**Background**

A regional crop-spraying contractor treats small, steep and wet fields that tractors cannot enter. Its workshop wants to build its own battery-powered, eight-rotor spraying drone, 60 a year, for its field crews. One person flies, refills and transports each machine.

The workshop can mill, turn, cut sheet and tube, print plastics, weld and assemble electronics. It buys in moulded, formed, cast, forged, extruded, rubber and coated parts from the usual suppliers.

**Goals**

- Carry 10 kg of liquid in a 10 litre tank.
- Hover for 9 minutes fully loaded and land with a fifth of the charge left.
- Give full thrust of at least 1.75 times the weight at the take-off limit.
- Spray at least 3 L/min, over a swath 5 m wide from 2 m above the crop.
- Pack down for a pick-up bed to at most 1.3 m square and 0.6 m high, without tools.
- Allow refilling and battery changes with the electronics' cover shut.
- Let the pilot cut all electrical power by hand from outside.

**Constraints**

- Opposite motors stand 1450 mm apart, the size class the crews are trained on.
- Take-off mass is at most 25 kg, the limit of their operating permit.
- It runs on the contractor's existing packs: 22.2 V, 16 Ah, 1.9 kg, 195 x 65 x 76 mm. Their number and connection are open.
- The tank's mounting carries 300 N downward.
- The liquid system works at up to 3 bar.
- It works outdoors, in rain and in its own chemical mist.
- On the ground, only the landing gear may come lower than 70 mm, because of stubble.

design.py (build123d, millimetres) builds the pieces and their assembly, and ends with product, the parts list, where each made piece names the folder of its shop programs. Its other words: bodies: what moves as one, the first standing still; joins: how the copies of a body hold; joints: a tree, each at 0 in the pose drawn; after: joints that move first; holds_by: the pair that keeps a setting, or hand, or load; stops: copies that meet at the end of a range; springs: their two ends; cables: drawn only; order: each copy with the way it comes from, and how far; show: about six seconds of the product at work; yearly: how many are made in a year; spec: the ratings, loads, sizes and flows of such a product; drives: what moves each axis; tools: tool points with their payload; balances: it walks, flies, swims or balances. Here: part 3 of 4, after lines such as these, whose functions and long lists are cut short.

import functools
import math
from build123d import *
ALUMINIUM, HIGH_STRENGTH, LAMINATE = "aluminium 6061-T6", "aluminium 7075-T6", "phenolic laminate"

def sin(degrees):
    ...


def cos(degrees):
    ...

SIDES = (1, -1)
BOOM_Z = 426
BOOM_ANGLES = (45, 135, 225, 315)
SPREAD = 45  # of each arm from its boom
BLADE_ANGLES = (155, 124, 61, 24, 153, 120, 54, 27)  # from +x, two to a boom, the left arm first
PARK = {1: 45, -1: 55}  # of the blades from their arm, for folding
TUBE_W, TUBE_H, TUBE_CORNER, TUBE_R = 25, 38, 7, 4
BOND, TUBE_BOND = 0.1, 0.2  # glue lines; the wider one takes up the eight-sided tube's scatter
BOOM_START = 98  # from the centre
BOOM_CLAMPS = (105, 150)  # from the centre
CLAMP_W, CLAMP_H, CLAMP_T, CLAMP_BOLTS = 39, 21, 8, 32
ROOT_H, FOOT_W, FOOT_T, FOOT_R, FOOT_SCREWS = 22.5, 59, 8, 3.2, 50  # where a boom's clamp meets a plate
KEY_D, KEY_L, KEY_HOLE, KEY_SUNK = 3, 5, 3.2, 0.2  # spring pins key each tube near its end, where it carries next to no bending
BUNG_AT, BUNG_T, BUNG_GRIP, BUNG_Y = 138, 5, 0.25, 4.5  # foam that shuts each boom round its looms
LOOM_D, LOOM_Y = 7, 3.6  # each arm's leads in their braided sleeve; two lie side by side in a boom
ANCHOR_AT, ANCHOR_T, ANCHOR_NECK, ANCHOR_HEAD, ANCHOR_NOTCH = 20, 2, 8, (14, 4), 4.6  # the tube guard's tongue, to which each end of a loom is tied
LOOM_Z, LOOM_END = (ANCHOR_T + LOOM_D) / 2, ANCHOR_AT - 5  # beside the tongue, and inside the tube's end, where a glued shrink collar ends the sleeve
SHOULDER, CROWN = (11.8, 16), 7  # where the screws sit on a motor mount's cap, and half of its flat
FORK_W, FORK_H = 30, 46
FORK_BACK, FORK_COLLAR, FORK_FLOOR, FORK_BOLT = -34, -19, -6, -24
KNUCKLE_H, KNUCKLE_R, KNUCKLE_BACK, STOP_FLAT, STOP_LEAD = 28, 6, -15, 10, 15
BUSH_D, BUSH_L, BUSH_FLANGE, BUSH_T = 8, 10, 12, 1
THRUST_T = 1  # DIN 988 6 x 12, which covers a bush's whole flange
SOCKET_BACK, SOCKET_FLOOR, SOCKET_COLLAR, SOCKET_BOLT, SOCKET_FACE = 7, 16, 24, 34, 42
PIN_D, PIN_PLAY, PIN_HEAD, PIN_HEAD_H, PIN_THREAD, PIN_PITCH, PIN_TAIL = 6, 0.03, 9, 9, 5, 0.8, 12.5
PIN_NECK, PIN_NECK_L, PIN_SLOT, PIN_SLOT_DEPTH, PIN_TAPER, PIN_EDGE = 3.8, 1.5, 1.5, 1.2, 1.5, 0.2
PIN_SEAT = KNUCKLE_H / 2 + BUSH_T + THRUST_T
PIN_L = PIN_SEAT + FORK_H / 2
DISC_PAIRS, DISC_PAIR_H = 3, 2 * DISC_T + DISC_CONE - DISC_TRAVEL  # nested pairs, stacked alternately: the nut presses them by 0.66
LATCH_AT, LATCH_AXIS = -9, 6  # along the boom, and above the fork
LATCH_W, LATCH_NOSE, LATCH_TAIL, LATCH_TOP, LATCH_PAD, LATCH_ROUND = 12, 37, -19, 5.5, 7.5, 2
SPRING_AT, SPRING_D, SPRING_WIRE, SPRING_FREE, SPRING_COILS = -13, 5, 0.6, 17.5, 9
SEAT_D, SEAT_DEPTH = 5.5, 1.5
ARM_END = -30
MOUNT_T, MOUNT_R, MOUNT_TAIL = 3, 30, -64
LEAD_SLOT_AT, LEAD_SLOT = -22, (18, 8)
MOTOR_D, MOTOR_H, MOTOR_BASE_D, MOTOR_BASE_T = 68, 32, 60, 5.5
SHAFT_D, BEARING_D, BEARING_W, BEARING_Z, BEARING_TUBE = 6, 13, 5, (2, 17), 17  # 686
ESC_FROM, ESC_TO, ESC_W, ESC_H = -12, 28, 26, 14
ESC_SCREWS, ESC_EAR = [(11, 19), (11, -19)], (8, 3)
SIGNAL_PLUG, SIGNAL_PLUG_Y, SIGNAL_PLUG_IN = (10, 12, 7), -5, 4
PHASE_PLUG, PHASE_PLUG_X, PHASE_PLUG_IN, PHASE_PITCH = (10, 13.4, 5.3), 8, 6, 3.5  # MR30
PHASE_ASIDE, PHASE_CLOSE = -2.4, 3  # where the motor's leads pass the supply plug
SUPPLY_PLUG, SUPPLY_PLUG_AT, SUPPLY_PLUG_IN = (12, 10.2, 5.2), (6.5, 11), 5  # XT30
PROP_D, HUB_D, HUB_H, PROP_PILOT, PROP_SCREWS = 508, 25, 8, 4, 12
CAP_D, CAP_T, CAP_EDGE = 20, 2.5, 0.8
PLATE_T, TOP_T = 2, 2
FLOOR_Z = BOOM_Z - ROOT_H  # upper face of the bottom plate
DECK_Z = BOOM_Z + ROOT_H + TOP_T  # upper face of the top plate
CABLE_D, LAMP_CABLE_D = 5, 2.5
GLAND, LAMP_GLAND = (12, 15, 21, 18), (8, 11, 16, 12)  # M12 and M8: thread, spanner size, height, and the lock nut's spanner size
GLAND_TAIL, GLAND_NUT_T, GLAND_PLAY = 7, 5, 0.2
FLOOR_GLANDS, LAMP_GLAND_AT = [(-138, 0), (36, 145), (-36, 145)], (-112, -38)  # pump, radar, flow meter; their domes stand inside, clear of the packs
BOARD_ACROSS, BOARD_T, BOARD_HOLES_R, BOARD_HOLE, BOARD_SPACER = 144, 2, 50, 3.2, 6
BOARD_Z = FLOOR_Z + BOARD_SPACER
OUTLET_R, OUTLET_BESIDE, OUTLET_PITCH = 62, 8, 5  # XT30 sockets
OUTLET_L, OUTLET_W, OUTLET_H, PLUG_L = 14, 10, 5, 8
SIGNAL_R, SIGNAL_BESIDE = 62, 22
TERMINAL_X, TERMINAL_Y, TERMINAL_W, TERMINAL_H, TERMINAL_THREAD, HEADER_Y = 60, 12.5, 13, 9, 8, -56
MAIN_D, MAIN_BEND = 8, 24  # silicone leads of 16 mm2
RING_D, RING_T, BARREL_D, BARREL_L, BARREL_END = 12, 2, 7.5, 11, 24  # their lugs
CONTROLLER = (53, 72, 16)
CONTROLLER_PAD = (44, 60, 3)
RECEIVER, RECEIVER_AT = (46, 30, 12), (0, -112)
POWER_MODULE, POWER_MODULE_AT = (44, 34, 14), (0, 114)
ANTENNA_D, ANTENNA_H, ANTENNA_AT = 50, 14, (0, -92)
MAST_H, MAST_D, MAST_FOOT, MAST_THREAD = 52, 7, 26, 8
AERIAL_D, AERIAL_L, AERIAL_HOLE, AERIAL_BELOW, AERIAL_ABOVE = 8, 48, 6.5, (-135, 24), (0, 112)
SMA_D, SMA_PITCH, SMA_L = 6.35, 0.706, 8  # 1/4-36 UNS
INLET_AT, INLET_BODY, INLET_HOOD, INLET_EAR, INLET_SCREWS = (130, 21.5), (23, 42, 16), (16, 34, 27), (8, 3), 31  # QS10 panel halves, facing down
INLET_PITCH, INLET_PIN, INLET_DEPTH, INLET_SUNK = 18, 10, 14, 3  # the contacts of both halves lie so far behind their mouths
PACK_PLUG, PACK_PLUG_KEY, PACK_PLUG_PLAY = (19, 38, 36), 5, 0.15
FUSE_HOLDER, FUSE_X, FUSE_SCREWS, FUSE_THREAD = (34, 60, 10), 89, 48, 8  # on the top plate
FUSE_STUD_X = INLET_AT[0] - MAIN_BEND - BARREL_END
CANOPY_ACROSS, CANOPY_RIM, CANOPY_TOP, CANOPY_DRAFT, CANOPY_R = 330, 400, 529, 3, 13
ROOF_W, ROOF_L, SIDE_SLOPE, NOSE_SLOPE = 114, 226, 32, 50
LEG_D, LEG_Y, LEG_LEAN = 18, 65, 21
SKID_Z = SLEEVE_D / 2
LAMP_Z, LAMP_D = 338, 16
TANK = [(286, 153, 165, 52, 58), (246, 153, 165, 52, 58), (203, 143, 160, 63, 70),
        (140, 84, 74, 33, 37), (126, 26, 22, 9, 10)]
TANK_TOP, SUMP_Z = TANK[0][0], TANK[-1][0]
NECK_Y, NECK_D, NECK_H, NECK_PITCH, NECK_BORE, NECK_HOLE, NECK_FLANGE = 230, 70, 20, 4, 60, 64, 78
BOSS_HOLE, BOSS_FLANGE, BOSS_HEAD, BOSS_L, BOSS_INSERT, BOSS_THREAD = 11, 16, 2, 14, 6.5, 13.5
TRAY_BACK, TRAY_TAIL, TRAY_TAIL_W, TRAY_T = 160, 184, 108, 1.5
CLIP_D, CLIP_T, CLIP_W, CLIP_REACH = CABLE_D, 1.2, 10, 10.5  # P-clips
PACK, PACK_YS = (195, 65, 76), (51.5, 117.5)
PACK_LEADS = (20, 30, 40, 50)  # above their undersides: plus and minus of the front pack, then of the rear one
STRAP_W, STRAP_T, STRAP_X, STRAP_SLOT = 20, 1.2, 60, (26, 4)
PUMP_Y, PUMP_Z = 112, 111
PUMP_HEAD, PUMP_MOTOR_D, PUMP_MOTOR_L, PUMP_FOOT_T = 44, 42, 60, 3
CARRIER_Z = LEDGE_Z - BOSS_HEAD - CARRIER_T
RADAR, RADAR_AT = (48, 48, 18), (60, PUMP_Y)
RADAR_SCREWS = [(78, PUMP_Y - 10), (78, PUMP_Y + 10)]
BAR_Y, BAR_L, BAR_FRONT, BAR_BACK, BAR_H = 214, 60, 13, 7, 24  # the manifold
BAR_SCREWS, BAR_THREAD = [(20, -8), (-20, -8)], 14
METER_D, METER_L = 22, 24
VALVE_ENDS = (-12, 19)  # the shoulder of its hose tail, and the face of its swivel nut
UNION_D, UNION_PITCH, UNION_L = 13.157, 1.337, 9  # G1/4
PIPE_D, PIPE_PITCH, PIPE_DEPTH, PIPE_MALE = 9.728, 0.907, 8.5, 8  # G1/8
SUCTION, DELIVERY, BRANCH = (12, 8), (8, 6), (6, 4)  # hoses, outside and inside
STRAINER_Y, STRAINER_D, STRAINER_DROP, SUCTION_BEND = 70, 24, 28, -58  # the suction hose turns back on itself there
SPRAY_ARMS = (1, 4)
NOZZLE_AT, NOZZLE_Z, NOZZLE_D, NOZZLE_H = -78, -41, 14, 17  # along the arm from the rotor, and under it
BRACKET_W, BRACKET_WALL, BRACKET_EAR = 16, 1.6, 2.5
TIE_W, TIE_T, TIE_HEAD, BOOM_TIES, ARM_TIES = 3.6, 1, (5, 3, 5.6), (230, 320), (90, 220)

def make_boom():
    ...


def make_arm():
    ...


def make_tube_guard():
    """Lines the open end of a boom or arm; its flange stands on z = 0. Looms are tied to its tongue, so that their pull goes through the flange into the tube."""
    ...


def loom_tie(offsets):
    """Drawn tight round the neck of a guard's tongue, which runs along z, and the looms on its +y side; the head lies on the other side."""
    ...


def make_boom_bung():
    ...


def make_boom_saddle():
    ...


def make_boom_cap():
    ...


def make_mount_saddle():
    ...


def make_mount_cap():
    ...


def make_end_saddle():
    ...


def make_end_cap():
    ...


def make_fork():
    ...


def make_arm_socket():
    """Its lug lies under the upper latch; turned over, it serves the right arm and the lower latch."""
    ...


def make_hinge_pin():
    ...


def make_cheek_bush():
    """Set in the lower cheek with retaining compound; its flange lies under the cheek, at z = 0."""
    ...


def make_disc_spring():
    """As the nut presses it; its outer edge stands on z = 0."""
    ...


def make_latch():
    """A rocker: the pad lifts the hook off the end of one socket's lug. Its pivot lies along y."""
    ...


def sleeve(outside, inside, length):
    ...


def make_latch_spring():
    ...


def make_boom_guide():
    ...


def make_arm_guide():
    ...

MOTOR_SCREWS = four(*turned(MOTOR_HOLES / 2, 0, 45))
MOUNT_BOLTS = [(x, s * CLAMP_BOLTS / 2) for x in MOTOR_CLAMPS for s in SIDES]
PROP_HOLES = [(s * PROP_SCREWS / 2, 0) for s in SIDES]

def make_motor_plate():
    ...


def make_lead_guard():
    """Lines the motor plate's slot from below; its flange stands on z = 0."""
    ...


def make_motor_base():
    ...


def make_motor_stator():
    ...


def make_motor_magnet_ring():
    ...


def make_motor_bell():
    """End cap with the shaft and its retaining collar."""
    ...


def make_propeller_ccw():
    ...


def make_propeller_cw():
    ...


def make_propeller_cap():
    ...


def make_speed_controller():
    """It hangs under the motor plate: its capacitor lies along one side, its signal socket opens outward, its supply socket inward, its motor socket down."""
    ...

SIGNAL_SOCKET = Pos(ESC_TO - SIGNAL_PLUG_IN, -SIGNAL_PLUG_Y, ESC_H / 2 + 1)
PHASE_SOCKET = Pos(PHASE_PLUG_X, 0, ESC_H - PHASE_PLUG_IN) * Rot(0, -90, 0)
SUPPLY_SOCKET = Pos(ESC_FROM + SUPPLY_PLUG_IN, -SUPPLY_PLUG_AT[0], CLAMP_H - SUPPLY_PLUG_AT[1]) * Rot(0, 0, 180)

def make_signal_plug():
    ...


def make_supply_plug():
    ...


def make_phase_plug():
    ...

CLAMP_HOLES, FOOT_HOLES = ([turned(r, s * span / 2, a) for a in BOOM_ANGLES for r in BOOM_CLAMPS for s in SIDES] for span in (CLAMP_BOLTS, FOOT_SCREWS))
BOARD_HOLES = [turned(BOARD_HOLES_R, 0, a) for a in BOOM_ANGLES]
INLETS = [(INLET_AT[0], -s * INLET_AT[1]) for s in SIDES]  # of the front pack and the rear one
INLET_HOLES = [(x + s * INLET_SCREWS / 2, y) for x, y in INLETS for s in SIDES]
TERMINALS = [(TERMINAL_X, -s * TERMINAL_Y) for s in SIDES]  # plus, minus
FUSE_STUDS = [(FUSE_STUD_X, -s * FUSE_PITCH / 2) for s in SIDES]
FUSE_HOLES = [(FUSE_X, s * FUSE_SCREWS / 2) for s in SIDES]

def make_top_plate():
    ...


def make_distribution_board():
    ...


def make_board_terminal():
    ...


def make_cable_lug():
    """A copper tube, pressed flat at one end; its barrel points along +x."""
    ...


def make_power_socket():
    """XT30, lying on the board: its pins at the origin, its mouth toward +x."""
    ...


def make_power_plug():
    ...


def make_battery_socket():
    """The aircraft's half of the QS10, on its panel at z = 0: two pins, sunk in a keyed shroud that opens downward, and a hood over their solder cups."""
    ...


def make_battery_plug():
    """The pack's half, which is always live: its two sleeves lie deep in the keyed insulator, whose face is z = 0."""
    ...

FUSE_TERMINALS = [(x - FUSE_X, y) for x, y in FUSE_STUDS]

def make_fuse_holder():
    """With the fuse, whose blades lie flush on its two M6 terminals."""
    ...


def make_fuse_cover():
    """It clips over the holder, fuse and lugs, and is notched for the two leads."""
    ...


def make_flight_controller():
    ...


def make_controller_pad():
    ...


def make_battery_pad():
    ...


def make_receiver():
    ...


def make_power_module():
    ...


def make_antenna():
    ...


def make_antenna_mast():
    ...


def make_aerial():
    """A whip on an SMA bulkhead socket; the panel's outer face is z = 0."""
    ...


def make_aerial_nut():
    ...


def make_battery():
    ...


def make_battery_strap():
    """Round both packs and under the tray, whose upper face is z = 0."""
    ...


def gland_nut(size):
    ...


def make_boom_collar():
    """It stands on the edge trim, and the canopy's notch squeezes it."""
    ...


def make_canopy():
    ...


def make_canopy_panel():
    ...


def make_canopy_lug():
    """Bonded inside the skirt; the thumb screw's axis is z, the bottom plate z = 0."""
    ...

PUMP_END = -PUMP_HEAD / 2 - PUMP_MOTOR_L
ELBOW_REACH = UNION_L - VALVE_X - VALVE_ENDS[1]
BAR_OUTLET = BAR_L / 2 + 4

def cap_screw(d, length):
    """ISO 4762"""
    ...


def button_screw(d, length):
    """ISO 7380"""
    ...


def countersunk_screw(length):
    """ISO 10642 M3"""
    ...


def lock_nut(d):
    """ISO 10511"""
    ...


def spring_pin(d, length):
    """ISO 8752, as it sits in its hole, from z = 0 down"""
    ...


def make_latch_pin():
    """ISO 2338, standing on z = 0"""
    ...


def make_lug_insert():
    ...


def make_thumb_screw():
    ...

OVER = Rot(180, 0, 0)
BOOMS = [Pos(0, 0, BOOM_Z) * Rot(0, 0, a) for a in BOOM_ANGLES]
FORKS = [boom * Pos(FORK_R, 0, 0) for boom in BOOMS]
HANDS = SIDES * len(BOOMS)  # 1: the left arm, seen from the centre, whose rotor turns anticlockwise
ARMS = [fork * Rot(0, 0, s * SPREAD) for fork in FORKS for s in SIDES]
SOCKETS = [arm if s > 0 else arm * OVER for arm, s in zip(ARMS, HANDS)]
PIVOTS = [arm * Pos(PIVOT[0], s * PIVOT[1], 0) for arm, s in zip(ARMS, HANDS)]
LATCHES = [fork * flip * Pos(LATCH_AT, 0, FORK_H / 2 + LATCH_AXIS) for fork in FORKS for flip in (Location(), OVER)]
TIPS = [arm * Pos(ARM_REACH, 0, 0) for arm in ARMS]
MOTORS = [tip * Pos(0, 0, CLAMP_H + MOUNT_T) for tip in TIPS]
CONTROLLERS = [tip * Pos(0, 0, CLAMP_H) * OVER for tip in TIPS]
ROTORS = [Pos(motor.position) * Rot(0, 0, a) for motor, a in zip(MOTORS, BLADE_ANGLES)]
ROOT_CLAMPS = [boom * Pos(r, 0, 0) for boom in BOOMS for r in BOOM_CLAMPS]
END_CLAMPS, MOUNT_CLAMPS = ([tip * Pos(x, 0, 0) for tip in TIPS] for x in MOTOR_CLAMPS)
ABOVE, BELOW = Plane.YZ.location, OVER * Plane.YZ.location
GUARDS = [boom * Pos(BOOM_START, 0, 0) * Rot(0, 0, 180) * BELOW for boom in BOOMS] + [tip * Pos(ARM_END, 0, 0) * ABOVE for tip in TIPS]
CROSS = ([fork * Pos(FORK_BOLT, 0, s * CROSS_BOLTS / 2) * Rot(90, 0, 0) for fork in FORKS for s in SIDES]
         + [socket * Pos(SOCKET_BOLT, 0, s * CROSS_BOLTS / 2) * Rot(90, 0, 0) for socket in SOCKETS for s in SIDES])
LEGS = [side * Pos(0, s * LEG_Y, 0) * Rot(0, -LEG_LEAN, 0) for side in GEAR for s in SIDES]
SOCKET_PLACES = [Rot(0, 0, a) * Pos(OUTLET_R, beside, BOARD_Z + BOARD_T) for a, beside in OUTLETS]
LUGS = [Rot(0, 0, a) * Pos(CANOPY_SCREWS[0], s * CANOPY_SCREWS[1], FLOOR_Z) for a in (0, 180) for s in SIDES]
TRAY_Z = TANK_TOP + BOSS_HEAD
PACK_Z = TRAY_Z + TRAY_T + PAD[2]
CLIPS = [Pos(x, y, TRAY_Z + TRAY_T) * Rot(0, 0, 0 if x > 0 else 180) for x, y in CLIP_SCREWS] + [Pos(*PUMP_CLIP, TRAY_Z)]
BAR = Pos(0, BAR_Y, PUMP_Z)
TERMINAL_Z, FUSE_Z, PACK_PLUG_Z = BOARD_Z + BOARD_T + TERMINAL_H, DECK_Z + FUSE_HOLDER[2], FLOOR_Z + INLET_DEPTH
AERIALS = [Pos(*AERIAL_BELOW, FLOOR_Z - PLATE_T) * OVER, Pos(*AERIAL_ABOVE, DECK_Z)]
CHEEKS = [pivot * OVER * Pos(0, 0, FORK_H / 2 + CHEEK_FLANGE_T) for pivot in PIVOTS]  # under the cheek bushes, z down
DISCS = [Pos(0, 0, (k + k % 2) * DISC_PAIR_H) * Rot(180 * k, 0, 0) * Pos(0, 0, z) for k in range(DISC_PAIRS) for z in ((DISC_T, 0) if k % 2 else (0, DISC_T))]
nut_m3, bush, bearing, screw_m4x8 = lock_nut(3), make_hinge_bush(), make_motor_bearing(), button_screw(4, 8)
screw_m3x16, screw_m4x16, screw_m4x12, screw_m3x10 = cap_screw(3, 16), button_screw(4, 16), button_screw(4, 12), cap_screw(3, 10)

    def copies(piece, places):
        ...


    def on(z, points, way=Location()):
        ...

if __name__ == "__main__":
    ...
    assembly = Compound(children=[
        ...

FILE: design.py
        Pos(*LAMP_GLAND_AT, FLOOR_Z - PLATE_T) * OVER * gland_nut(LAMP_GLAND),  # Lamp gland nut-1
        Pos(FUSE_X, 0, DECK_Z) * make_fuse_holder(),  # Fuse holder-1
        Pos(FUSE_X, 0, DECK_Z) * make_fuse_cover(),  # Fuse cover-1
        *copies(screw_m4x8, on(DECK_Z - TOP_T, FUSE_HOLES, OVER)),  # Holder screw, nylon patch
        *copies(sleeve(6, 3.2, BOARD_SPACER), on(FLOOR_Z, BOARD_HOLES)),  # Board spacer
        Pos(0, 0, BOARD_Z) * make_distribution_board(),  # Distribution board-1
        *copies(screw_m3x16, on(BOARD_Z + BOARD_T, BOARD_HOLES)),  # Board screw
        *copies(nut_m3, on(FLOOR_Z - PLATE_T, BOARD_HOLES, OVER)),  # Board nut
        *copies(make_power_socket(), SOCKET_PLACES),  # Power socket
        *copies(make_power_plug(), [place * Pos(OUTLET_L - 1, 0, 0) for place in SOCKET_PLACES]),  # Power plug
        *copies(make_board_terminal(), on(BOARD_Z + BOARD_T, TERMINALS)),  # Board terminal
        *copies(make_cable_lug(), on(TERMINAL_Z, TERMINALS) + on(FUSE_Z, FUSE_STUDS)),  # Cable lug
        *copies(button_screw(6, 8), on(TERMINAL_Z + RING_T, TERMINALS) + on(FUSE_Z + RING_T, FUSE_STUDS)),  # Terminal screw, nylon patch
        Pos(0, 0, BOARD_Z + BOARD_T) * make_controller_pad(),  # Controller pad-1
        Pos(0, 0, BOARD_Z + BOARD_T + CONTROLLER_PAD[2]) * make_flight_controller(),  # Flight controller-1
        Pos(*RECEIVER_AT, FLOOR_Z) * make_receiver(),  # Receiver-1
        Pos(*POWER_MODULE_AT, FLOOR_Z) * make_power_module(),  # Power module-1
        *copies(make_boom_saddle(), [place * BELOW for place in ROOT_CLAMPS]),  # Boom saddle
        *copies(make_boom_cap(), [place * ABOVE for place in ROOT_CLAMPS]),  # Boom cap
        *copies(spring_pin(KEY_D, KEY_L), [place * flip * Pos(0, 0, ROOT_H - KEY_SUNK) for flip in (OVER, Location()) for place in ROOT_CLAMPS[0::2]]
                + [place * Pos(0, 0, CLAMP_H - KEY_SUNK) for place in MOUNT_CLAMPS]),  # Key pin
        *copies(cap_screw(3, 30), on(DECK_Z - TOP_T, CLAMP_HOLES)),  # Boom clamp screw, thread lock
        Pos(0, 0, DECK_Z - TOP_T) * make_top_plate(),  # Top plate-1
        *copies(screw_m4x8, on(FLOOR_Z - PLATE_T, FOOT_HOLES, OVER) + on(DECK_Z, FOOT_HOLES)),  # Frame screw, thread lock
        *copies(make_battery_socket(), on(FLOOR_Z, INLETS)),  # Battery socket
        *copies(screw_m3x10, on(FLOOR_Z + INLET_EAR[1], INLET_HOLES)),  # Socket screw
        *copies(nut_m3, on(FLOOR_Z - PLATE_T, INLET_HOLES, OVER)),  # Socket nut
        *copies(make_battery_plug(), on(PACK_PLUG_Z, INLETS)),  # Battery plug
        Pos(*ANTENNA_AT, DECK_Z) * make_antenna_mast(),  # Antenna mast-1
        Pos(*ANTENNA_AT, DECK_Z - TOP_T) * OVER * screw_m4x8,  # Mast screw, nylon patch-1
        Pos(*ANTENNA_AT, DECK_Z + MAST_H) * make_antenna(),  # Satellite antenna-1
        *copies(make_aerial(), AERIALS),  # Aerial
        *copies(make_aerial_nut(), [place * OVER * Pos(0, 0, panel) for place, panel in zip(AERIALS, (PLATE_T, TOP_T))]),  # Aerial nut
        *copies(make_battery_pad(), on(TRAY_Z + TRAY_T, [(0, y) for y in PACK_YS])),  # Battery pad
        *copies(make_battery(), on(PACK_Z, [(0, y) for y in PACK_YS])),  # Battery
        *copies(make_battery_strap(), on(TRAY_Z + TRAY_T, [(s * STRAP_X, 0) for s in SIDES])),  # Battery strap
        Pos(0, 0, CANOPY_RIM) * make_canopy(),  # Canopy-1
        *copies(make_canopy_panel(), [Rot(0, 0, a) * Pos(ROOF_W / 2, 0, CANOPY_TOP) * Rot(0, SIDE_SLOPE, 0) * Pos(0, 0, BOND) for a in (0, 180)]),  # Canopy panel
        *copies(make_canopy_lug(), LUGS),  # Canopy lug
        *copies(make_lug_insert(), [lug * OVER for lug in LUGS]),  # Lug insert
        *copies(make_thumb_screw(), [lug * OVER * Pos(0, 0, PLATE_T) for lug in LUGS]),  # Thumb screw, nylon patch
        *copies(make_boom(), [boom * Pos(BOOM_START, 0, 0) for boom in BOOMS]),  # Boom
        *copies(make_boom_bung(), [boom * Pos(BUNG_AT, 0, 0) * ABOVE for boom in BOOMS]),  # Boom bung
        *copies(make_boom_collar(), [boom * Pos(BOOM_CLAMPS[1] + CLAMP_T / 2 + 2 * BOND, 0, 0) * ABOVE for boom in BOOMS]),  # Boom collar
        *copies(make_fork(), FORKS),  # Fork
        *copies(bush, [pivot * flip * Pos(0, 0, KNUCKLE_H / 2) for pivot in PIVOTS for flip in (Location(), OVER)]),  # Hinge bush
        *copies(make_arm_socket(), SOCKETS),  # Arm socket
        *copies(make_boom_guide(), [fork * Pos(FORK_FLOOR, 0, 0) * Rot(0, 0, 180) for fork in FORKS]),  # Boom guide
        *copies(make_arm_guide(), [socket * Pos(SOCKET_FLOOR, 0, 0) for socket in SOCKETS]),  # Arm guide
        *copies(make_arm(), [arm * Pos(SOCKET_FLOOR, 0, 0) for arm in ARMS]),  # Arm
        *copies(make_tube_guard(), GUARDS),  # Tube guard
        *copies(loom_tie([-LOOM_Y, LOOM_Y]), [guard * Pos(0, 0, -ANCHOR_AT) for guard in GUARDS[:4]]),  # Boom loom tie
        *copies(loom_tie([0]), [guard * Pos(0, 0, -ANCHOR_AT) for guard in GUARDS[4:]]),  # Arm loom tie
        *copies(button_screw(3, 35), [place * Pos(0, 0, FORK_W / 2) for place in CROSS]),  # Cross bolt
        *copies(nut_m3, [place * OVER * Pos(0, 0, FORK_W / 2) for place in CROSS]),  # Cross nut
        *copies(make_hinge_pin(), [pivot * Pos(0, 0, PIN_SEAT) for pivot in PIVOTS]),  # Hinge pin
        *copies(make_cheek_bush(), [pivot * Pos(0, 0, -FORK_H / 2) for pivot in PIVOTS]),  # Cheek bush
        *copies(sleeve(BUSH_FLANGE, PIN_D, THRUST_T), [pivot * flip * Pos(0, 0, PIN_SEAT - THRUST_T) for pivot in PIVOTS for flip in (Location(), OVER)]),  # Thrust washer
        *copies(make_disc_spring(), [cheek * disc for cheek in CHEEKS for disc in DISCS]),  # Disc spring
        *copies(lock_nut(PIN_THREAD), [cheek * Pos(0, 0, DISC_PAIRS * DISC_PAIR_H) for cheek in CHEEKS]),  # Hinge nut
        *copies(make_latch(), LATCHES),  # Latch

        *copies(make_latch_pin(), [latch * Rot(90, 0, 0) * Pos(0, 0, -LATCH_W / 2) for latch in LATCHES]),  # Latch pin
        *copies(make_latch_spring(), [latch * Pos(SPRING_AT, 0, -LATCH_AXIS - SEAT_DEPTH) for latch in LATCHES]),  # Latch spring
        *copies(make_motor_plate(), [tip * Pos(0, 0, CLAMP_H) for tip in TIPS]),  # Motor plate
        *copies(make_lead_guard(), [place * Pos(LEAD_SLOT_AT, 0, 0) for place in CONTROLLERS]),  # Lead guard
        *copies(make_mount_saddle(), [place * ABOVE for place in MOUNT_CLAMPS]),  # Mount saddle
        *copies(make_mount_cap(), [place * BELOW for place in MOUNT_CLAMPS]),  # Mount cap
        *copies(make_end_saddle(), [place * ABOVE for place in END_CLAMPS]),  # End saddle
        *copies(make_end_cap(), [place * BELOW for place in END_CLAMPS]),  # End cap
        *copies(button_screw(3, 10), [motor * Pos(x, y, 0) for motor in MOTORS for x, y in MOUNT_BOLTS]),  # Mount screw, thread lock
        *copies(cap_screw(3, 25), [tip * Pos(x, y, -SHOULDER[1]) * OVER for tip in TIPS for x, y in MOUNT_BOLTS]),  # Mount clamp screw, thread lock
        *copies(countersunk_screw(8), [tip * Pos(x, y, CLAMP_H) * OVER for tip in TIPS for x, y in MOTOR_SCREWS]),  # Motor screw, thread lock
        *copies(make_speed_controller(), CONTROLLERS),  # Speed controller
        *copies(button_screw(3, 6), [place * Pos(x, y, ESC_EAR[1]) for place in CONTROLLERS for x, y in ESC_SCREWS]),  # Controller screw, thread lock
        *copies(make_signal_plug(), [place * SIGNAL_SOCKET for place in CONTROLLERS]),  # Signal plug
        *copies(make_phase_plug(), [place * PHASE_SOCKET for place in CONTROLLERS]),  # Phase plug
        *copies(make_supply_plug(), [place * SUPPLY_SOCKET for place in CONTROLLERS]),  # Supply plug
        *copies(make_motor_base(), MOTORS),  # Motor base
        *copies(make_motor_stator(), MOTORS),  # Motor stator
        *copies(bearing, [motor * Pos(0, 0, z) for motor in MOTORS for z in BEARING_Z]),  # Motor bearing
        *copies(make_motor_magnet_ring(), ROTORS),  # Motor magnet ring
        *copies(make_motor_bell(), ROTORS),  # Motor bell
        *copies(make_propeller_ccw(), [rotor * Pos(0, 0, MOTOR_H) for rotor in ROTORS[0::2]]),  # Propeller CCW
        *copies(make_propeller_cw(), [rotor * Pos(0, 0, MOTOR_H) for rotor in ROTORS[1::2]]),  # Propeller CW
        *copies(make_propeller_cap(), [rotor * Pos(0, 0, MOTOR_H + HUB_H) for rotor in ROTORS]),  # Propeller cap
        *copies(button_screw(3, 16), [rotor * Pos(x, y, MOTOR_H + HUB_H + CAP_T) for rotor in ROTORS for x, y in PROP_HOLES]),  # Propeller screw, thread lock
    ])


# ---------------------------------------------------------------- the product
X, Y, Z = Vector(1, 0, 0), Vector(0, 1, 0), Vector(0, 0, 1)
EIGHT, FOUR = range(1, 9), range(1, 5)


def point(place, *at):
    return [round(v, 3) for v in (place * Pos(*at or (0, 0, 0))).position]


def way(place, direction):
    return [round(v, 5) for v in (place * Pos(Vector(direction).normalized())).position - place.position]


def names(piece, last, first=1):
    return [f"{piece}-{n}" for n in range(first, last + 1)]


def share(piece, n, each):
    """The copies that belong to the n-th arm, boom or leg."""
    return names(piece, n * each, (n - 1) * each + 1)


def thread(male, d, pitch, start, end):
    return {"male": male, "d": d, "pitch": pitch, "from": list(start), "to": list(end)}


def made(material, finish, **more):
    return {"material": material, "finish": finish, **more}


def bought(name, material, finish, grams, **more):
    return {"bought": name, "material": material, "finish": finish, "grams": grams, **more}


def stainless(name, finish="stainless steel"):
    return {"bought": name, "material": "stainless steel 304", "finish": finish}


def gland_pair(piece, d, pitch, cables, grams, nut_grams):
    name = f"nylon cable gland M{d} x {pitch} with sealing ring and lock nut, for cables of {cables} mm, IP68"
    return {piece: bought(name, "PA6", "black plastic", grams, threads=[thread(True, d, pitch, (0, 0, 0), (0, 0, -GLAND_TAIL))]),
            f"{piece} nut": bought(name, "PA6", "black plastic", nut_grams, threads=[thread(False, d, pitch, (0, 0, 0), (0, 0, GLAND_NUT_T))])}


CARBON, BLACK_STEEL = "#2b2b2c anodised", "blackened steel"
CARBON_TUBE = made("carbon fibre", "#2b2b2c plastic")  # its outer ply is glass, which keeps the carbon off the aluminium
MOTOR = "brushless outrunner motor 6010, 170 KV, 48 V 1200 W"
PUMP = "brushless diaphragm pump with motor and controller, 48 V 60 W, 5.5 l/min open, 3.5 l/min at 3 bar, IP67"
BOSS = "closed spin-weld boss with a moulded-in stainless M4 insert"
BALL_VALVE = "mini ball valve, G1/4 swivel nut with seal, 8 mm hose tail"
FUSE = "covered fuse holder with two M6 terminals and MIDI fuse 150 A 58 V"
THUMB_SCREW = bought("knurled thumb screw M4 x 10, with collar, head 16 x 9.5", "stainless steel 303", BLACK_STEEL, 8.5, threads=[thread(True, 4, 0.7, (0, 0, 0), (0, 0, -10))])
MOUNT_HALVES = ("Mount saddle", "Mount cap", "End saddle", "End cap")
STUB = [thread(True, PIPE_D, PIPE_PITCH, (0, 0, 0), (0, 0, -PIPE_MALE))]
MADE = {
    "Tank": made("HDPE", "#e6e6e0 plastic"),
    "Tray": made(LAMINATE, "#141414 plastic"),
    "Tank clamp": made("PA12", "black plastic"),
    "Pump plate": made(LAMINATE, "#232325 plastic"),
    "Nozzle bracket": made("PA12", "black plastic"),
    "Leg": CARBON_TUBE,
    "Leg socket": made(ALUMINIUM, "black anodised"),
    "Skid tee": made("PA12", "black plastic"),
    "Skid": CARBON_TUBE,
    "Skid sleeve": made("foam", "#262624 rubber"),
    "Bottom plate": made(HIGH_STRENGTH, CARBON),
    "Top plate": made(ALUMINIUM, CARBON),
    "Distribution board": made("FR4", "black plastic"),
    "Controller pad": made("foam", "dark grey rubber"),
    "Battery pad": made("foam", "dark grey rubber"),
    **{name: made(ALUMINIUM, "plain aluminium") for name in ("Boom saddle", "Boom cap", *MOUNT_HALVES)},
    "Canopy": made("ASA", "#f0f0f4 plastic"),
    "Canopy panel": made(LAMINATE, "#3c3f41 plastic"),
    "Canopy lug": made("PA12", "white plastic"),
    "Boom": CARBON_TUBE,
    "Arm": CARBON_TUBE,
    "Tube guard": made("PA12", "black plastic"),
    "Lead guard": made("PA12", "black plastic"),
    "Boom guide": made("PA12", "black plastic"),
    "Arm guide": made("PA12", "black plastic"),
    "Boom bung": made("foam", "dark grey rubber"),
    "Boom collar": made("foam", "#262624 rubber"),
    "Cheek bush": made("stainless steel 303", "stainless steel"),
    "Fork": made(ALUMINIUM, "plain aluminium"),
    "Arm socket": made(ALUMINIUM, "plain aluminium"),
    "Hinge pin": made("stainless steel 420", "stainless steel", threads=[thread(True, PIN_THREAD, PIN_PITCH, (0, 0, -PIN_L - PIN_NECK_L), (0, 0, -PIN_L - PIN_TAIL))]),
    "Latch": made(ALUMINIUM, "#a3202c anodised"),
    "Latch spring": made("stainless steel 304", "stainless steel"),
    "Motor plate": made(ALUMINIUM, CARBON),
    "Propeller cap": made(ALUMINIUM, "#66707c anodised"),
}
BOUGHT = {
    "Motor base": bought(MOTOR, "aluminium 7075", "plain aluminium", 42, threads=[thread(False, 3, 0.5, (x, y, 0), (x, y, MOTOR_BASE_T)) for x, y in MOTOR_SCREWS]),
    "Motor stator": bought(MOTOR, "copper on silicon steel", "copper", 125),
    "Motor bearing": bought(MOTOR, "stainless steel", "stainless steel", 2.7),
    "Motor magnet ring": bought(MOTOR, "steel and magnets", "black paint", 66),
    "Motor bell": bought(MOTOR, "aluminium 7075", "plain aluminium", 42, threads=[thread(False, 3, 0.5, (x, y, MOTOR_H), (x, y, MOTOR_H - 7)) for x, y in PROP_HOLES]),
    "Propeller CCW": bought("carbon propeller 20 x 6 inch, anticlockwise", "carbon fibre", "#46474c plastic", 45),
    "Propeller CW": bought("carbon propeller 20 x 6 inch, clockwise", "carbon fibre", "#46474c plastic", 45),
    "Speed controller": bought("brushless speed controller ESC 40 A, 12S 52 V, potted, IP67", "aluminium", "black plastic", 40),
    "Signal plug": bought("keyed crimp plug, 2 poles, sealed", "PA6", "white plastic", 0.8),
    "Phase plug": bought("MR30 keyed plug, 3 poles, 30 A", "PA6", "black plastic", 1.5),
    "Supply plug": bought("XT30U keyed plug, 30 A", "PA6", "black plastic", 1.2),
    "Flight controller": bought("spray flight controller with gyroscopes, accelerometers and barometer, 5 V 3 W", "aluminium", "black anodised", 87),
    "Receiver": bought("radio receiver 2.4 GHz with two aerial sockets, 5 V", "ABS", "black plastic", 15),
    "Power module": bought("power module, 52 V to 5 V 3 A, with voltage sensing", "aluminium", "black anodised", 40),
    "Satellite antenna": bought("GNSS antenna with compass, 5 V", "ABS", "black plastic", 40),
    "Antenna mast": bought("GNSS antenna mast 52 mm, M4", "PA6-GF30", "black plastic", 6, threads=[thread(False, 4, 0.7, (0, 0, 0), (0, 0, MAST_THREAD))]),
    "Aerial": bought("whip aerial 2.4 GHz on a sealed SMA bulkhead socket", "brass", "black plastic", 6, threads=[thread(True, SMA_D, SMA_PITCH, (0, 0, 0), (0, 0, -SMA_L))]),
    "Aerial nut": bought("SMA bulkhead nut", "brass", "brass", 0.4, threads=[thread(False, SMA_D, SMA_PITCH, (0, 0, 0), (0, 0, 2))]),
    "Radar": bought("radar altimeter 24 GHz, 5 V 1 W, IP67", "ASA", "dark grey plastic", 70,
                    threads=[thread(False, 3, 0.5, (x - RADAR_AT[0], y - RADAR_AT[1], 0), (x - RADAR_AT[0], y - RADAR_AT[1], 8)) for x, y in RADAR_SCREWS]),
    "Status lamp": bought("LED status lamp 5 V 0.3 W, IP67", "PC", "black plastic", 8),
    "Battery": bought("lithium polymer battery 6S 22.2 V 16 Ah, with protection board and thermistor", "lithium polymer", "#17181a plastic", 1900),
    "Battery strap": bought("hook-and-loop battery strap 20 x 500", "fabric", "black fabric", 10, flexible=True),
    "Battery socket": bought("QS10 panel socket with seal, male pins in a keyed shroud, for 16 mm2, 180 A, 300 A peak", "PA6", "black plastic", 32),
    "Battery plug": bought("QS10 anti-spark plug, keyed, shrouded female contacts, for 16 mm2, 180 A, 300 A peak", "PA6", "black plastic", 32),
    "Fuse holder": bought(FUSE, "PA6-GF30 V0", "black plastic", 34,
                          threads=[*[thread(False, 4, 0.7, (0, y, 0), (0, y, FUSE_THREAD)) for _, y in FUSE_HOLES],
                                   *[thread(False, 6, 1, (x, y, FUSE_HOLDER[2]), (x, y, FUSE_HOLDER[2] - TERMINAL_THREAD)) for x, y in FUSE_TERMINALS]]),
    "Fuse cover": bought(FUSE, "PA6-GF30 V0", "black plastic", 6),
    "Board terminal": bought("M6 board terminal, 25 pins, 250 A", "brass", "tin", 11, threads=[thread(False, 6, 1, (0, 0, TERMINAL_H), (0, 0, TERMINAL_H - TERMINAL_THREAD))]),
    "Cable lug": bought("crimp ring lug M6, 16 mm2", "copper", "tin", 4.9),
    "Power socket": bought("XT30PW board socket, 30 A", "PA6", "yellow plastic", 1.5),
    "Power plug": bought("XT30U plug, 30 A", "PA6", "yellow plastic", 1.2),
    **gland_pair("Cable gland", GLAND[0], 1.5, "3 to 6.5", 3.9, 1),
    **gland_pair("Lamp gland", LAMP_GLAND[0], 1.25, "2 to 4", 1.8, 0.4),
    "Edge trim": bought("self-adhesive sponge edge trim with side bulb, for a 2 mm panel", "rubber EPDM", "black rubber", 16, flexible=True),
    "Cable clip": bought("black nylon P-clip for a 5 mm cable and an M4 screw", "PA6", "black plastic", 0.6),
    "Pump": bought(PUMP, "PA6-GF30", "black plastic", 298, threads=[thread(True, UNION_D, UNION_PITCH, (0, -PUMP_HEAD / 2, 0), (0, -PUMP_HEAD / 2 - UNION_L, 0))]),
    "Pump rotor": bought(PUMP, "steel", "stainless steel", 90),
    "Outlet elbow": bought("weld-in tank elbow, G1/4", "HDPE", "white plastic", 5,
                           threads=[thread(True, UNION_D, UNION_PITCH, (UNION_L - ELBOW_REACH, 0, PUMP_Z - SUMP_Z), (-ELBOW_REACH, 0, PUMP_Z - SUMP_Z))]),
    "Valve body": bought(BALL_VALVE, "PP", "black plastic", 7, threads=[thread(False, UNION_D, UNION_PITCH, (VALVE_ENDS[1], 0, 0), (VALVE_ENDS[1] - UNION_L, 0, 0))]),
    "Valve handle": bought(BALL_VALVE, "PP", "#b3221a plastic", 2),
    "Strainer": bought("angle strainer, 50 mesh, with screw-off bowl, 8 mm hose tail, G1/4 swivel nut with seal", "PP", "black plastic", 12,
                       threads=[thread(False, UNION_D, UNION_PITCH, (0, PUMP_Y - PUMP_HEAD / 2 - STRAINER_Y, 0), (0, PUMP_Y - PUMP_HEAD / 2 - STRAINER_Y - UNION_L, 0))]),
    "Flow meter": bought("turbine flow meter 0.3 to 6 l/min, 5 V 0.1 W, IP67, G1/8 and 6 mm hose tail", "acetal", "black plastic", 14, threads=STUB),
    "Spray manifold": bought("manifold, G1/8 to two 6 mm push-in outlets", "PP", "black plastic", 24,
                             threads=[thread(False, PIPE_D, PIPE_PITCH, (0, -BAR_FRONT, 0), (0, PIPE_DEPTH - BAR_FRONT, 0)),
                                      *[thread(False, 4, 0.7, (x, y, BAR_H / 2), (x, y, BAR_H / 2 - BAR_THREAD)) for x, y in BAR_SCREWS]]),
    "Port gasket": bought("flat gasket for G1/8, 13 x 10 x 1.5", "rubber FKM", "black rubber", 0.15),
    "Filler neck": bought("spin-weld filler neck 70 x 4", "HDPE", "white plastic", 22, threads=[thread(True, NECK_D, NECK_PITCH, (0, 0, 4), (0, 0, NECK_H - 1))]),
    "Tank cap": bought("vented screw cap 70 x 4 with EPDM gasket", "PP", "black plastic", 24, threads=[thread(False, NECK_D, NECK_PITCH, (0, 0, -1), (0, 0, -16))]),
    "Suction hose": bought("polyurethane hose 12 x 8", "TPU", "clear", 13),
    "Delivery hose": bought("polyurethane hose 8 x 6", "TPU", "clear", 1),
    "Suction clip": bought("mini screw hose clip 12", "stainless steel 304", "stainless steel", 2.5),
    "Delivery clip": bought("mini screw hose clip 8", "stainless steel 304", "stainless steel", 2),
    "Nozzle": bought("adjustable flat fan nozzle 110 degrees, size 06, G1/8, 2.4 l/min at 3 bar", "acetal", "black plastic", 3, threads=STUB),
    "Nozzle body": bought("nozzle body with seal and anti-drip valve, G1/8, 6 mm push-in inlet", "acetal", "black plastic", 4,
                          threads=[thread(False, PIPE_D, PIPE_PITCH, (0, 0, 0), (0, 0, PIPE_MALE - 1))]),
    "Hose tie": bought("black cable tie 3.6 x 150", "PA6", "black plastic", 0.6, flexible=True),
    **{f"{tube} loom tie": bought("black cable tie 3.6 x 150", "PA6", "black plastic", 0.3, flexible=True) for tube in ("Boom", "Arm")},
    "Tank boss": bought(BOSS, "HDPE", "white plastic", 1.1),
    "Boss insert": bought(BOSS, "stainless steel 303", "stainless steel", 2.2, threads=[thread(False, 4, 0.7, (0, 0, BOSS_HEAD), (0, 0, BOSS_HEAD - BOSS_THREAD))]),
    "Skid plug": bought("rubber end plug for tube dia. 18 x 1", "rubber EPDM", "black rubber", 1.7),
    "Hinge bush": bought("flanged plain bush 6 x 8 x 10, flange 12, plastic", "filled pa6 with solid lubricant", "dark grey plastic", 0.41),
    "Thrust washer": bought("shim ring 6 x 12 x 1, DIN 988, stainless", "stainless spring steel 301", "stainless steel", 0.67),
    "Thumb screw, nylon patch": THUMB_SCREW,
    "Tray knob, nylon patch": THUMB_SCREW,
    "Board spacer": bought("aluminium round spacer M3 x 6, plain, outside 6", "aluminium", "plain aluminium", 0.35),
    "Bar spacer": bought("aluminium round spacer M4 x 15, plain, outside 8", "aluminium", "plain aluminium", 1.5),
    "Tray washer": bought("penny washer M4 x 22", "stainless steel 304", "stainless steel", 3.4),
    "Lug insert": {"bought": "INSERT M4x8"},
    "Latch pin": stainless("ISO2338 3x12"),
    "Key pin": bought("slotted spring pin ISO 8752 3 x 5, stainless", "stainless spring steel 301", "stainless steel", 0.17),
    "Disc spring": bought("disc spring DIN 2093 B 10 x 5.2 x 0.4, 209 N, stainless", "stainless spring steel 301", "stainless steel", 0.18),
    "Clip washer": stainless("ISO7089 M4"),
    "Tank washer": stainless("ISO7089 M4", BLACK_STEEL),
    "Hinge nut": stainless("ISO10511 M5"),
    **{f"{name} nut": stainless("ISO10511 M3", BLACK_STEEL if name in ("Gear", "Pinch") else "stainless steel") for name in ("Gear", "Pinch", "Board", "Socket", "Cross")},
    "Tray screw, thread lock": stainless("ISO7380 M4x12", BLACK_STEEL),
    "Tank screw, thread lock": stainless("ISO7380 M4x16", BLACK_STEEL),
    "Leg socket screw, thread lock": stainless("ISO7380 M4x8"),
    "Clip screw, thread lock": stainless("ISO7380 M4x16", BLACK_STEEL),
    "Holder screw, nylon patch": stainless("ISO7380 M4x8"),
    "Mast screw, nylon patch": stainless("ISO7380 M4x8"),
    "Terminal screw, nylon patch": stainless("ISO7380 M6x8"),
    "Controller screw, thread lock": stainless("ISO7380 M3x6"),
    "Bar screw, nylon patch": stainless("ISO4762 M4x30"),
    "Radar screw, nylon patch": stainless("ISO4762 M3x10"),
    "Socket screw": stainless("ISO4762 M3x10"),
    "Pinch screw": stainless("ISO4762 M3x16", BLACK_STEEL),
    "Board screw": stainless("ISO4762 M3x16"),
    "Frame screw, thread lock": stainless("ISO7380 M4x8"),
    "Mount screw, thread lock": stainless("ISO7380 M3x10"),
    "Boom clamp screw, thread lock": stainless("ISO4762 M3x30"),
    "Mount clamp screw, thread lock": stainless("ISO4762 M3x25"),
    "Gear bolt": stainless("ISO7380 M3x30", BLACK_STEEL),
    "Cross bolt": stainless("ISO7380 M3x35"),
    "Motor screw, thread lock": stainless("ISO10642 M3x8"),
    "Propeller screw, thread lock": stainless("ISO7380 M3x16"),
}


def fork_of(n):
    return (n + 1) // 2


def propeller(n):
    return f"Propeller {'CCW' if n % 2 else 'CW'}-{fork_of(n)}"


def motor_parts(n):
    return [f"Motor base-{n}", f"Motor stator-{n}", *share("Motor bearing", n, 2), f"Motor magnet ring-{n}", f"Motor bell-{n}"]


def arm_parts(n):
    k = fork_of(n)
    spray = [f"Nozzle bracket-{k}", f"Nozzle body-{k}", f"Nozzle-{k}", *share("Hose tie", k + 2, 2)] if n in SPRAY_ARMS else []
    return ([f"{piece}-{n}" for piece in ("Arm socket", "Arm", "Arm guide", "Hinge pin", "Cheek bush", "Hinge nut", "Motor plate", "Lead guard", "Speed controller", "Signal plug", "Phase plug", "Supply plug")]
            + [f"{piece}-{n}" for piece in ("Arm loom tie", *MOUNT_HALVES)]
            + [f"Key pin-{n + 8}", f"Tube guard-{n + 4}"] + motor_parts(n)[:4] + share("Controller screw, thread lock", n, 2) + share("Disc spring", n, len(DISCS))
            + share("Thrust washer", n, 2) + share("Cross bolt", n + 4, 2) + share("Cross nut", n + 4, 2)
            + [screw for kind in ("Mount", "Mount clamp", "Motor") for screw in share(f"{kind} screw, thread lock", n, 4)] + spray)


def parked(turns=0):
    """Each rotor's angle when its blades lie ready for folding, after so many turns in its own direction."""
    return {f"rotor {n}": (BOOM_ANGLES[fork_of(n) - 1] + s * (SPREAD + PARK[s]) - BLADE_ANGLES[n - 1] + 90) % 180 - 90 + 360 * turns * s for n, s in zip(EIGHT, HANDS)}


def run(body, place, *stations):
    return [[body, point(place, *at), way(place, direction)] for at, direction in stations]


def cable(d, colour, *runs):
    return {"d": d, "finish": f"{colour} rubber", "through": sum(runs, [])}


def lead(d, colour, *stations):
    return cable(d, colour, run("frame", Location(), *stations))


PLUG_END, PLUG_Z = OUTLET_R + OUTLET_L - 1 + PLUG_L, BOARD_Z + BOARD_T + OUTLET_H / 2
PORT_Z = BOARD_Z + BOARD_T + CONTROLLER_PAD[2] + CONTROLLER[2] / 2


def arm_cables(n):
    """A power pair and a signal lead, in one sleeve that is tied to the guards at the boom's mouth and at the motor mount; and three phases from the speed controller to the motor."""
    s, boom, fork, arm, tip, body = HANDS[n - 1], BOOMS[fork_of(n) - 1], FORKS[fork_of(n) - 1], ARMS[n - 1], TIPS[n - 1], f"arm {n}"
    low, esc, plug = PLUG_Z - BOOM_Z, CLAMP_H - ESC_H / 2, CLAMP_H - ESC_H + PHASE_PLUG_IN - PHASE_PLUG[0]
    y, start, end, bung = s * LOOM_Y, BOOM_START + LOOM_END, ARM_END - LOOM_END, BUNG_AT + BUNG_T

    def waves(first, pitch, count, aside):  # slack between the two ties, which pays out as the arm folds, and springs back
        return [((first + pitch * k, aside, -12 * (-1) ** k), X) for k in range(count)]

    loom = cable(LOOM_D, "black", run("frame", boom, ((start, y, -LOOM_Z), X), ((start + 8, y, -LOOM_Z), X), *[((r, s * BUNG_Y, -LOOM_Z), X) for r in (BUNG_AT, bung)], *waves(171, 52, 4, y)),
                 run("frame", fork, ((FORK_BACK + 8, y, 0), X), ((-2, y, 0), X)),
                 run(body, arm, ((SOCKET_FLOOR + 2, -3 * s, 0), X), ((SOCKET_FACE + 4, 0, 0), X), *waves(82, 52, 5, 0)), run(body, tip, ((end - 8, 0, LOOM_Z), X), ((end, 0, LOOM_Z), X)))
    tails = []
    for colour, pole in (("#b3221a", -1), ("black", 1)):
        tails += [cable(3.2, colour, run("frame", boom, ((PLUG_END, s * OUTLET_BESIDE + pole * OUTLET_PITCH / 2, low), X), ((start, y + 1.6 * pole, -LOOM_Z - 1), X))),
                  cable(3.2, colour, run(body, tip, ((end, 1.6 * pole, LOOM_Z + 1), X),
                                         ((ESC_FROM + SUPPLY_PLUG_IN - SUPPLY_PLUG[0], SUPPLY_PLUG_AT[0] + pole * OUTLET_PITCH / 2, SUPPLY_PLUG_AT[1]), X)))]
    tails += [cable(3, "#c8581c", run("frame", boom, ((SIGNAL_R + 7, s * SIGNAL_BESIDE, low), X), ((BOOM_START - 12, 13 * s, -6), (1, -0.8 * s, 0.3)), ((start, y, 1.8 - LOOM_Z), X))),
              cable(3, "#c8581c", run(body, tip, ((end, 0, LOOM_Z - 1.8), X), ((ARM_END + 4, -8.6, 3), (1, -0.2, -0.1)), ((PHASE_PLUG_X, -13, -5), (1, -0.4, 0)),
                                      ((ESC_TO + 1, -24, 3), (0.4, 0, 1)), ((ESC_TO + 3, SIGNAL_PLUG_Y - SIGNAL_PLUG[1] / 2, esc - 1), Y)))]
    phases = [cable(2.8, colour, run(body, tip, *[((LEAD_SLOT_AT, PHASE_ASIDE + k * PHASE_CLOSE, z), -Z) for z in (CLAMP_H + MOUNT_T + 9, plug)],
                                     (((LEAD_SLOT_AT + PHASE_PLUG_X) / 2, 2 * k * PHASE_PITCH, plug - drop), X), ((PHASE_PLUG_X, k * PHASE_PITCH, plug), Z)))
              for colour, k, drop in (("#c9a820", -1, 16), ("#b3221a", 0, 12), ("#24307a", 1, 14))]
    return [loom, *tails, *phases]


def nozzle_hose(n):
    """From the manifold, tied under boom and arm; it crosses the fold on the hinge's axis."""
    s, body, under = HANDS[n - 1], f"arm {n}", -(TUBE_H + BRANCH[0]) / 2
    return {"d": BRANCH[0], "finish": "clear", "through": [
        *run("frame", BAR, ((s * BAR_OUTLET, 0, 0), s * X)),
        *run("frame", BOOMS[fork_of(n) - 1], ((212, s * 58, -240), (0, -0.3 * s, 1)), ((198, s * 34, -110), (-0.1, -0.3 * s, 1)), ((BOOM_TIES[0] - 30, s * 8, under - 30), (0.2, -0.4 * s, 1)),
             *[((r, 0, under), X) for r in BOOM_TIES]),
        *run("frame", PIVOTS[n - 1], ((0, 0, PIN_SEAT - PIN_L - PIN_TAIL - BRANCH[0] / 2 - 1), (cos(SPREAD / 2), -s * sin(SPREAD / 2), 0))),
        *run(body, ARMS[n - 1], *[((x, 0, under), X) for x in ARM_TIES]),
        *run(body, TIPS[n - 1], ((NOZZLE_AT - NOZZLE_D, 0, NOZZLE_Z + BRACKET_EAR + NOZZLE_H - BRANCH[0]), X))]}


def battery_cables():
    """From each pack to its plug; from the outer poles of the sockets in an S to the board, and from the inner ones up round the top plate's edge to the fuse."""
    x, end, red, mouth = INLET_AT[0], PACK[0] / 2, "#b3221a", PACK_PLUG_Z - PACK_PLUG[2]
    poles = [(colour, pack, y + s * INLET_PITCH / 2) for pack, (_, y) in zip(PACK_YS, INLETS) for s, colour in ((-1, red), (1, "black"))]
    (plus, minus), links = [(colour, y) for colour, _, y in poles[0::3]], [(colour, y) for colour, _, y in poles[1:3]]
    lug_z, stud_z, turn = TERMINAL_Z + BARREL_D / 2, FUSE_Z + BARREL_D / 2, MAIN_BEND + 2
    hood, barrel = x - INLET_HOOD[0] / 2, TERMINAL_X + BARREL_END
    return [
        *[lead(MAIN_D, colour, ((end, pack, PACK_Z + z), X), *[((end + turn, at, PACK_Z + z), -Y) for at in (pack - turn, y + turn)],
               ((x, y, PACK_Z + z + turn), Z), ((x, y, mouth), Z))
          for (colour, pack, y), z in zip(poles, PACK_LEADS)],
        *[lead(MAIN_D, colour, ((hood, pole, lug_z), -X), (((hood + barrel) / 2, (pole + y) / 2, lug_z), (-1, 1.2 * s, 0)), ((barrel, y, lug_z), -X))
          for (colour, pole), (_, y), s in zip((plus, minus), TERMINALS, SIDES)],
        *[lead(MAIN_D, colour, ((x, pole, FLOOR_Z + INLET_HOOD[2]), Z), ((x, pole, stud_z - MAIN_BEND), Z), ((FUSE_STUD_X + BARREL_END, y, stud_z), -X))
          for (colour, pole), (_, y) in zip(links, FUSE_STUDS)]]


def body_cables():
    ((pump_x, _), (rear_x, rear_y), _), (lamp_x, lamp_y), bend = FLOOR_GLANDS, LAMP_GLAND_AT, 3 * CABLE_D + 1
    side, nose, rear, high = CONTROLLER[0] / 2, -CONTROLLER[1] / 2, TANK[0][2], PORT_Z + 15
    module, receiver = POWER_MODULE_AT[1] - POWER_MODULE[1] / 2, RECEIVER_AT[1] + RECEIVER[1] / 2

    def clipped(clip):
        x, y, z = point(clip, CLIP_REACH, 0, CLIP_D / 2 + CLIP_T)
        return [((x, y + s * CLIP_W / 2, z), Y) for s in (-1, 1)]

    def glanded(x, y, size):
        return [((x, y, FLOOR_Z + size[2]), -Z), ((x, y, FLOOR_Z - GLAND_TAIL), -Z)]

    def astern(s, clip):  # from the flight controller, down behind the packs and beside the snout
        x, y, z = clipped(clip)[0][0]
        return [((s * 18, -nose, PORT_Z), Y), ((s * rear_x, rear_y - bend, FLOOR_Z + GLAND[2] + bend), Y), *glanded(s * rear_x, rear_y, GLAND),
                ((s * (rear_x + 4), y - 16, PACK_Z + PACK[2] - 8), -Z), ((x, y - 16, z + 16), -Z), *clipped(clip),
                ((x + s * 18, y + 28, z), s * X), ((x + s * 36, y + 28, z - 18), -Z)]

    return [
        *[lead(2, colour, ((s * OUTLET_PITCH / 2, PLUG_END, PLUG_Z), Y), ((s * OUTLET_PITCH / 2, module, PLUG_Z), Y)) for s, colour in ((1, "#b3221a"), (-1, "black"))],
        lead(3, "black", ((-14, module, PLUG_Z), -Y), ((-8, 62, PORT_Z + 2), -Y), ((-4, -nose, PORT_Z), -Y)),
        lead(1.2, "grey", ((0, nose, PORT_Z), -Y), ((0, nose - 8, PORT_Z + 6), (0, -1, 1)), ((0, HEADER_Y, PORT_Z), -Z), ((0, HEADER_Y, BOARD_Z + BOARD_T), -Z)),
        lead(2, "white", ((-8, receiver, PLUG_Z - 2), Y), ((-18, -64, PORT_Z + 4), Y), ((-18, nose, PORT_Z), Y)),
        lead(2, "black", ((-18, receiver, PLUG_Z - 2), Y), ((-36, -52, high), (-0.6, 1, 0)), ((AERIAL_BELOW[0] + 20, AERIAL_BELOW[1], high), -X), ((*AERIAL_BELOW, FLOOR_Z - PLATE_T + SMA_L), -Z)),
        lead(2, "black", ((18, receiver, PLUG_Z - 2), Y), ((30, -52, high), Y), ((12, 60, high), Y), ((0, AERIAL_ABOVE[1] - 12, high - 8), Y), ((*AERIAL_ABOVE, DECK_Z - SMA_L), Z)),
        lead(3, "black", ((0, ANTENNA_AT[1] + ANTENNA_D / 2, DECK_Z + MAST_H + 5), Y), ((4, nose - 18, DECK_Z + MAST_H - 10), -Z), ((16, nose - 18, DECK_Z - 6), -Z), ((18, nose, PORT_Z), Y)),
        lead(2, "white", ((-side, 3, PORT_Z), -X), ((-PLUG_END, 4, PORT_Z + 6), -X), ((pump_x + bend, 2, FLOOR_Z + GLAND[2] + bend), -X)),
        lead(CABLE_D, "black", ((-PLUG_END, 0, PLUG_Z), -X), ((pump_x + bend, 0, FLOOR_Z + GLAND[2] + bend), -X), *glanded(pump_x, 0, GLAND),
             ((-130, 10, TANK_TOP + 40), -Z), ((-130, -24, TANK_TOP + 5), -Y), ((-130, -43, TANK_TOP + 4), -Y), ((-113, -60, TANK_TOP + 4), X), ((-96, -43, TANK_TOP + 6), Y), *clipped(CLIPS[2]),
             ((-122, 21.5, TANK_TOP + 6), -X), ((-139, 22, TANK_TOP + 4), -X), ((-157, 24, TANK_TOP - 16), -Z), ((-149, 52, 200), (0.4, 0.5, -1)),
             ((PUMP_END - 30, PUMP_Y - 8, PUMP_Z + 22), (0.5, 0.5, -1)), ((PUMP_END, PUMP_Y, PUMP_Z), X)),
        lead(CABLE_D, "black", *astern(1, CLIPS[0]), ((88, rear + 8, 205), (0, -0.4, -1)), ((106, PUMP_Y + 16, 152), (0, -0.5, -1)), ((RADAR_AT[0] + RADAR[0] / 2, PUMP_Y, CARRIER_Z - 9), -X)),
        lead(CABLE_D, "black", *astern(-1, CLIPS[1]), ((-66, BAR_Y - 26, PUMP_Z + 44), -Z), ((-METER_D / 2, BAR_Y - 26, PUMP_Z), X)),
        cable(LAMP_CABLE_D, "#c8581c", run("frame", Location(), ((-side, -3, PORT_Z), -X), ((-52, -3, PORT_Z), -X), ((lamp_x + 12, lamp_y + 1, FLOOR_Z + LAMP_GLAND[2] + 12), -X),
                                           *glanded(lamp_x, lamp_y, LAMP_GLAND), ((-135, -44, 373), (-1, -0.3, -0.4))),
              run("frame", LEGS[2] * Pos(0, 0, (LAMP_Z - SKID_Z) / cos(LEG_LEAN)), ((LEG_D / 2 + LAMP_D / 2 + 2, 0, LAMP_D / 2 - 2), -Z))),
    ]


def put(copies, side=None, travel=20, place=Location(), **more):
    step = {"put": [copies] if isinstance(copies, str) else copies, **more}
    return {**step, "from": way(place, side), "travel": travel} if side is not None else step


def bolted(bolt, nut, place, travel):
    return [put(bolt, Z, travel, place), put(nut, -Z, 8, place)]


def guard_group(n, tie):
    """The loom is tied on while the guard is still outside its tube."""
    return [{"group": f"guard {n}", "steps": [put(f"Tube guard-{n}"), put(tie, in_place="tied")]}, put(f"@guard {n}", Z, 30, GUARDS[n - 1])]


def boom_group(k):
    fork, steps = FORKS[k - 1], []
    for n in (2 * k - 1, 2 * k):
        arm = ARMS[n - 1]
        spray = [put(f"Nozzle bracket-{k}", X, 60, arm), put(f"Nozzle body-{k}", -X, 18, arm), put(f"Nozzle-{k}", -Z, 12)] if n in SPRAY_ARMS else []
        steps += [{"group": f"arm {n}", "steps": [put(f"Arm socket-{n}"), put(f"Arm guide-{n}", X, 38, arm), put(f"Arm-{n}", X, 30, arm), *spray, *guard_group(n + 4, f"Arm loom tie-{n}"),
                                                  *bolted(share("Cross bolt", n + 4, 2), share("Cross nut", n + 4, 2), CROSS[2 * n + 6], 40)]}]
    steps += [{"group": f"boom {k}", "steps": [
        put(f"Fork-{k}"), put(share("Hinge bush", k, 4)[0::2], Z, 12), put(share("Hinge bush", k, 4)[1::2], -Z, 12),
        put(f"Boom guide-{k}", -X, 40, fork), put(f"Boom-{k}", -X, 32, fork), put(f"Boom collar-{k}", -X, 70, fork), put(f"Boom bung-{k}", -X, 50, fork), *guard_group(k, f"Boom loom tie-{k}"),
        *bolted(share("Cross bolt", k, 2), share("Cross nut", k, 2), CROSS[2 * k - 2], 40),
        *[step for n in (2 * k - 1, 2 * k) for step in (put(f"@arm {n}", X, 30, ARMS[n - 1]), put(share("Thrust washer", n, 2), Y, 15, SOCKETS[n - 1]))],
        *[step for n in (2 * k - 1, 2 * k) for step in (put(f"Latch spring-{n}", Z, 15, LATCHES[n - 1]), put(f"Latch-{n}", Z, 18, LATCHES[n - 1]), put(f"Latch pin-{n}", Y, 14, LATCHES[n - 1]))],
        put(share("Cheek bush", k, 2), -Z, 10), put(share("Hinge pin", k, 2), Z, 60),
        *[put(share("Disc spring", k, 2 * len(DISCS))[i::len(DISCS)], -Z, 14) for i in range(len(DISCS))], put(share("Hinge nut", k, 2), -Z, 12)]}]
    return steps


def motor_group(n):
    return {"group": f"motor {n}", "steps": [put(f"Motor plate-{n}"), put(f"Lead guard-{n}", -Z, 6), put(motor_parts(n), Z, 10), put(share("Motor screw, thread lock", n, 4), -Z, 10),
                                             put(f"Speed controller-{n}", -Z, 10), put(share("Controller screw, thread lock", n, 2), -Z, 20), put(f"Phase plug-{n}", -Z, 10),
                                             put([f"Mount saddle-{n}", f"End saddle-{n}"], -Z, 10), put(share("Mount screw, thread lock", n, 4), Z, 12), put(f"Key pin-{n + 8}", -Z, 8)]}


def bosses(last, first, side):
    return [put([f"Tank boss-{n}", f"Boss insert-{n}"], side) for n in range(first, last + 1)]
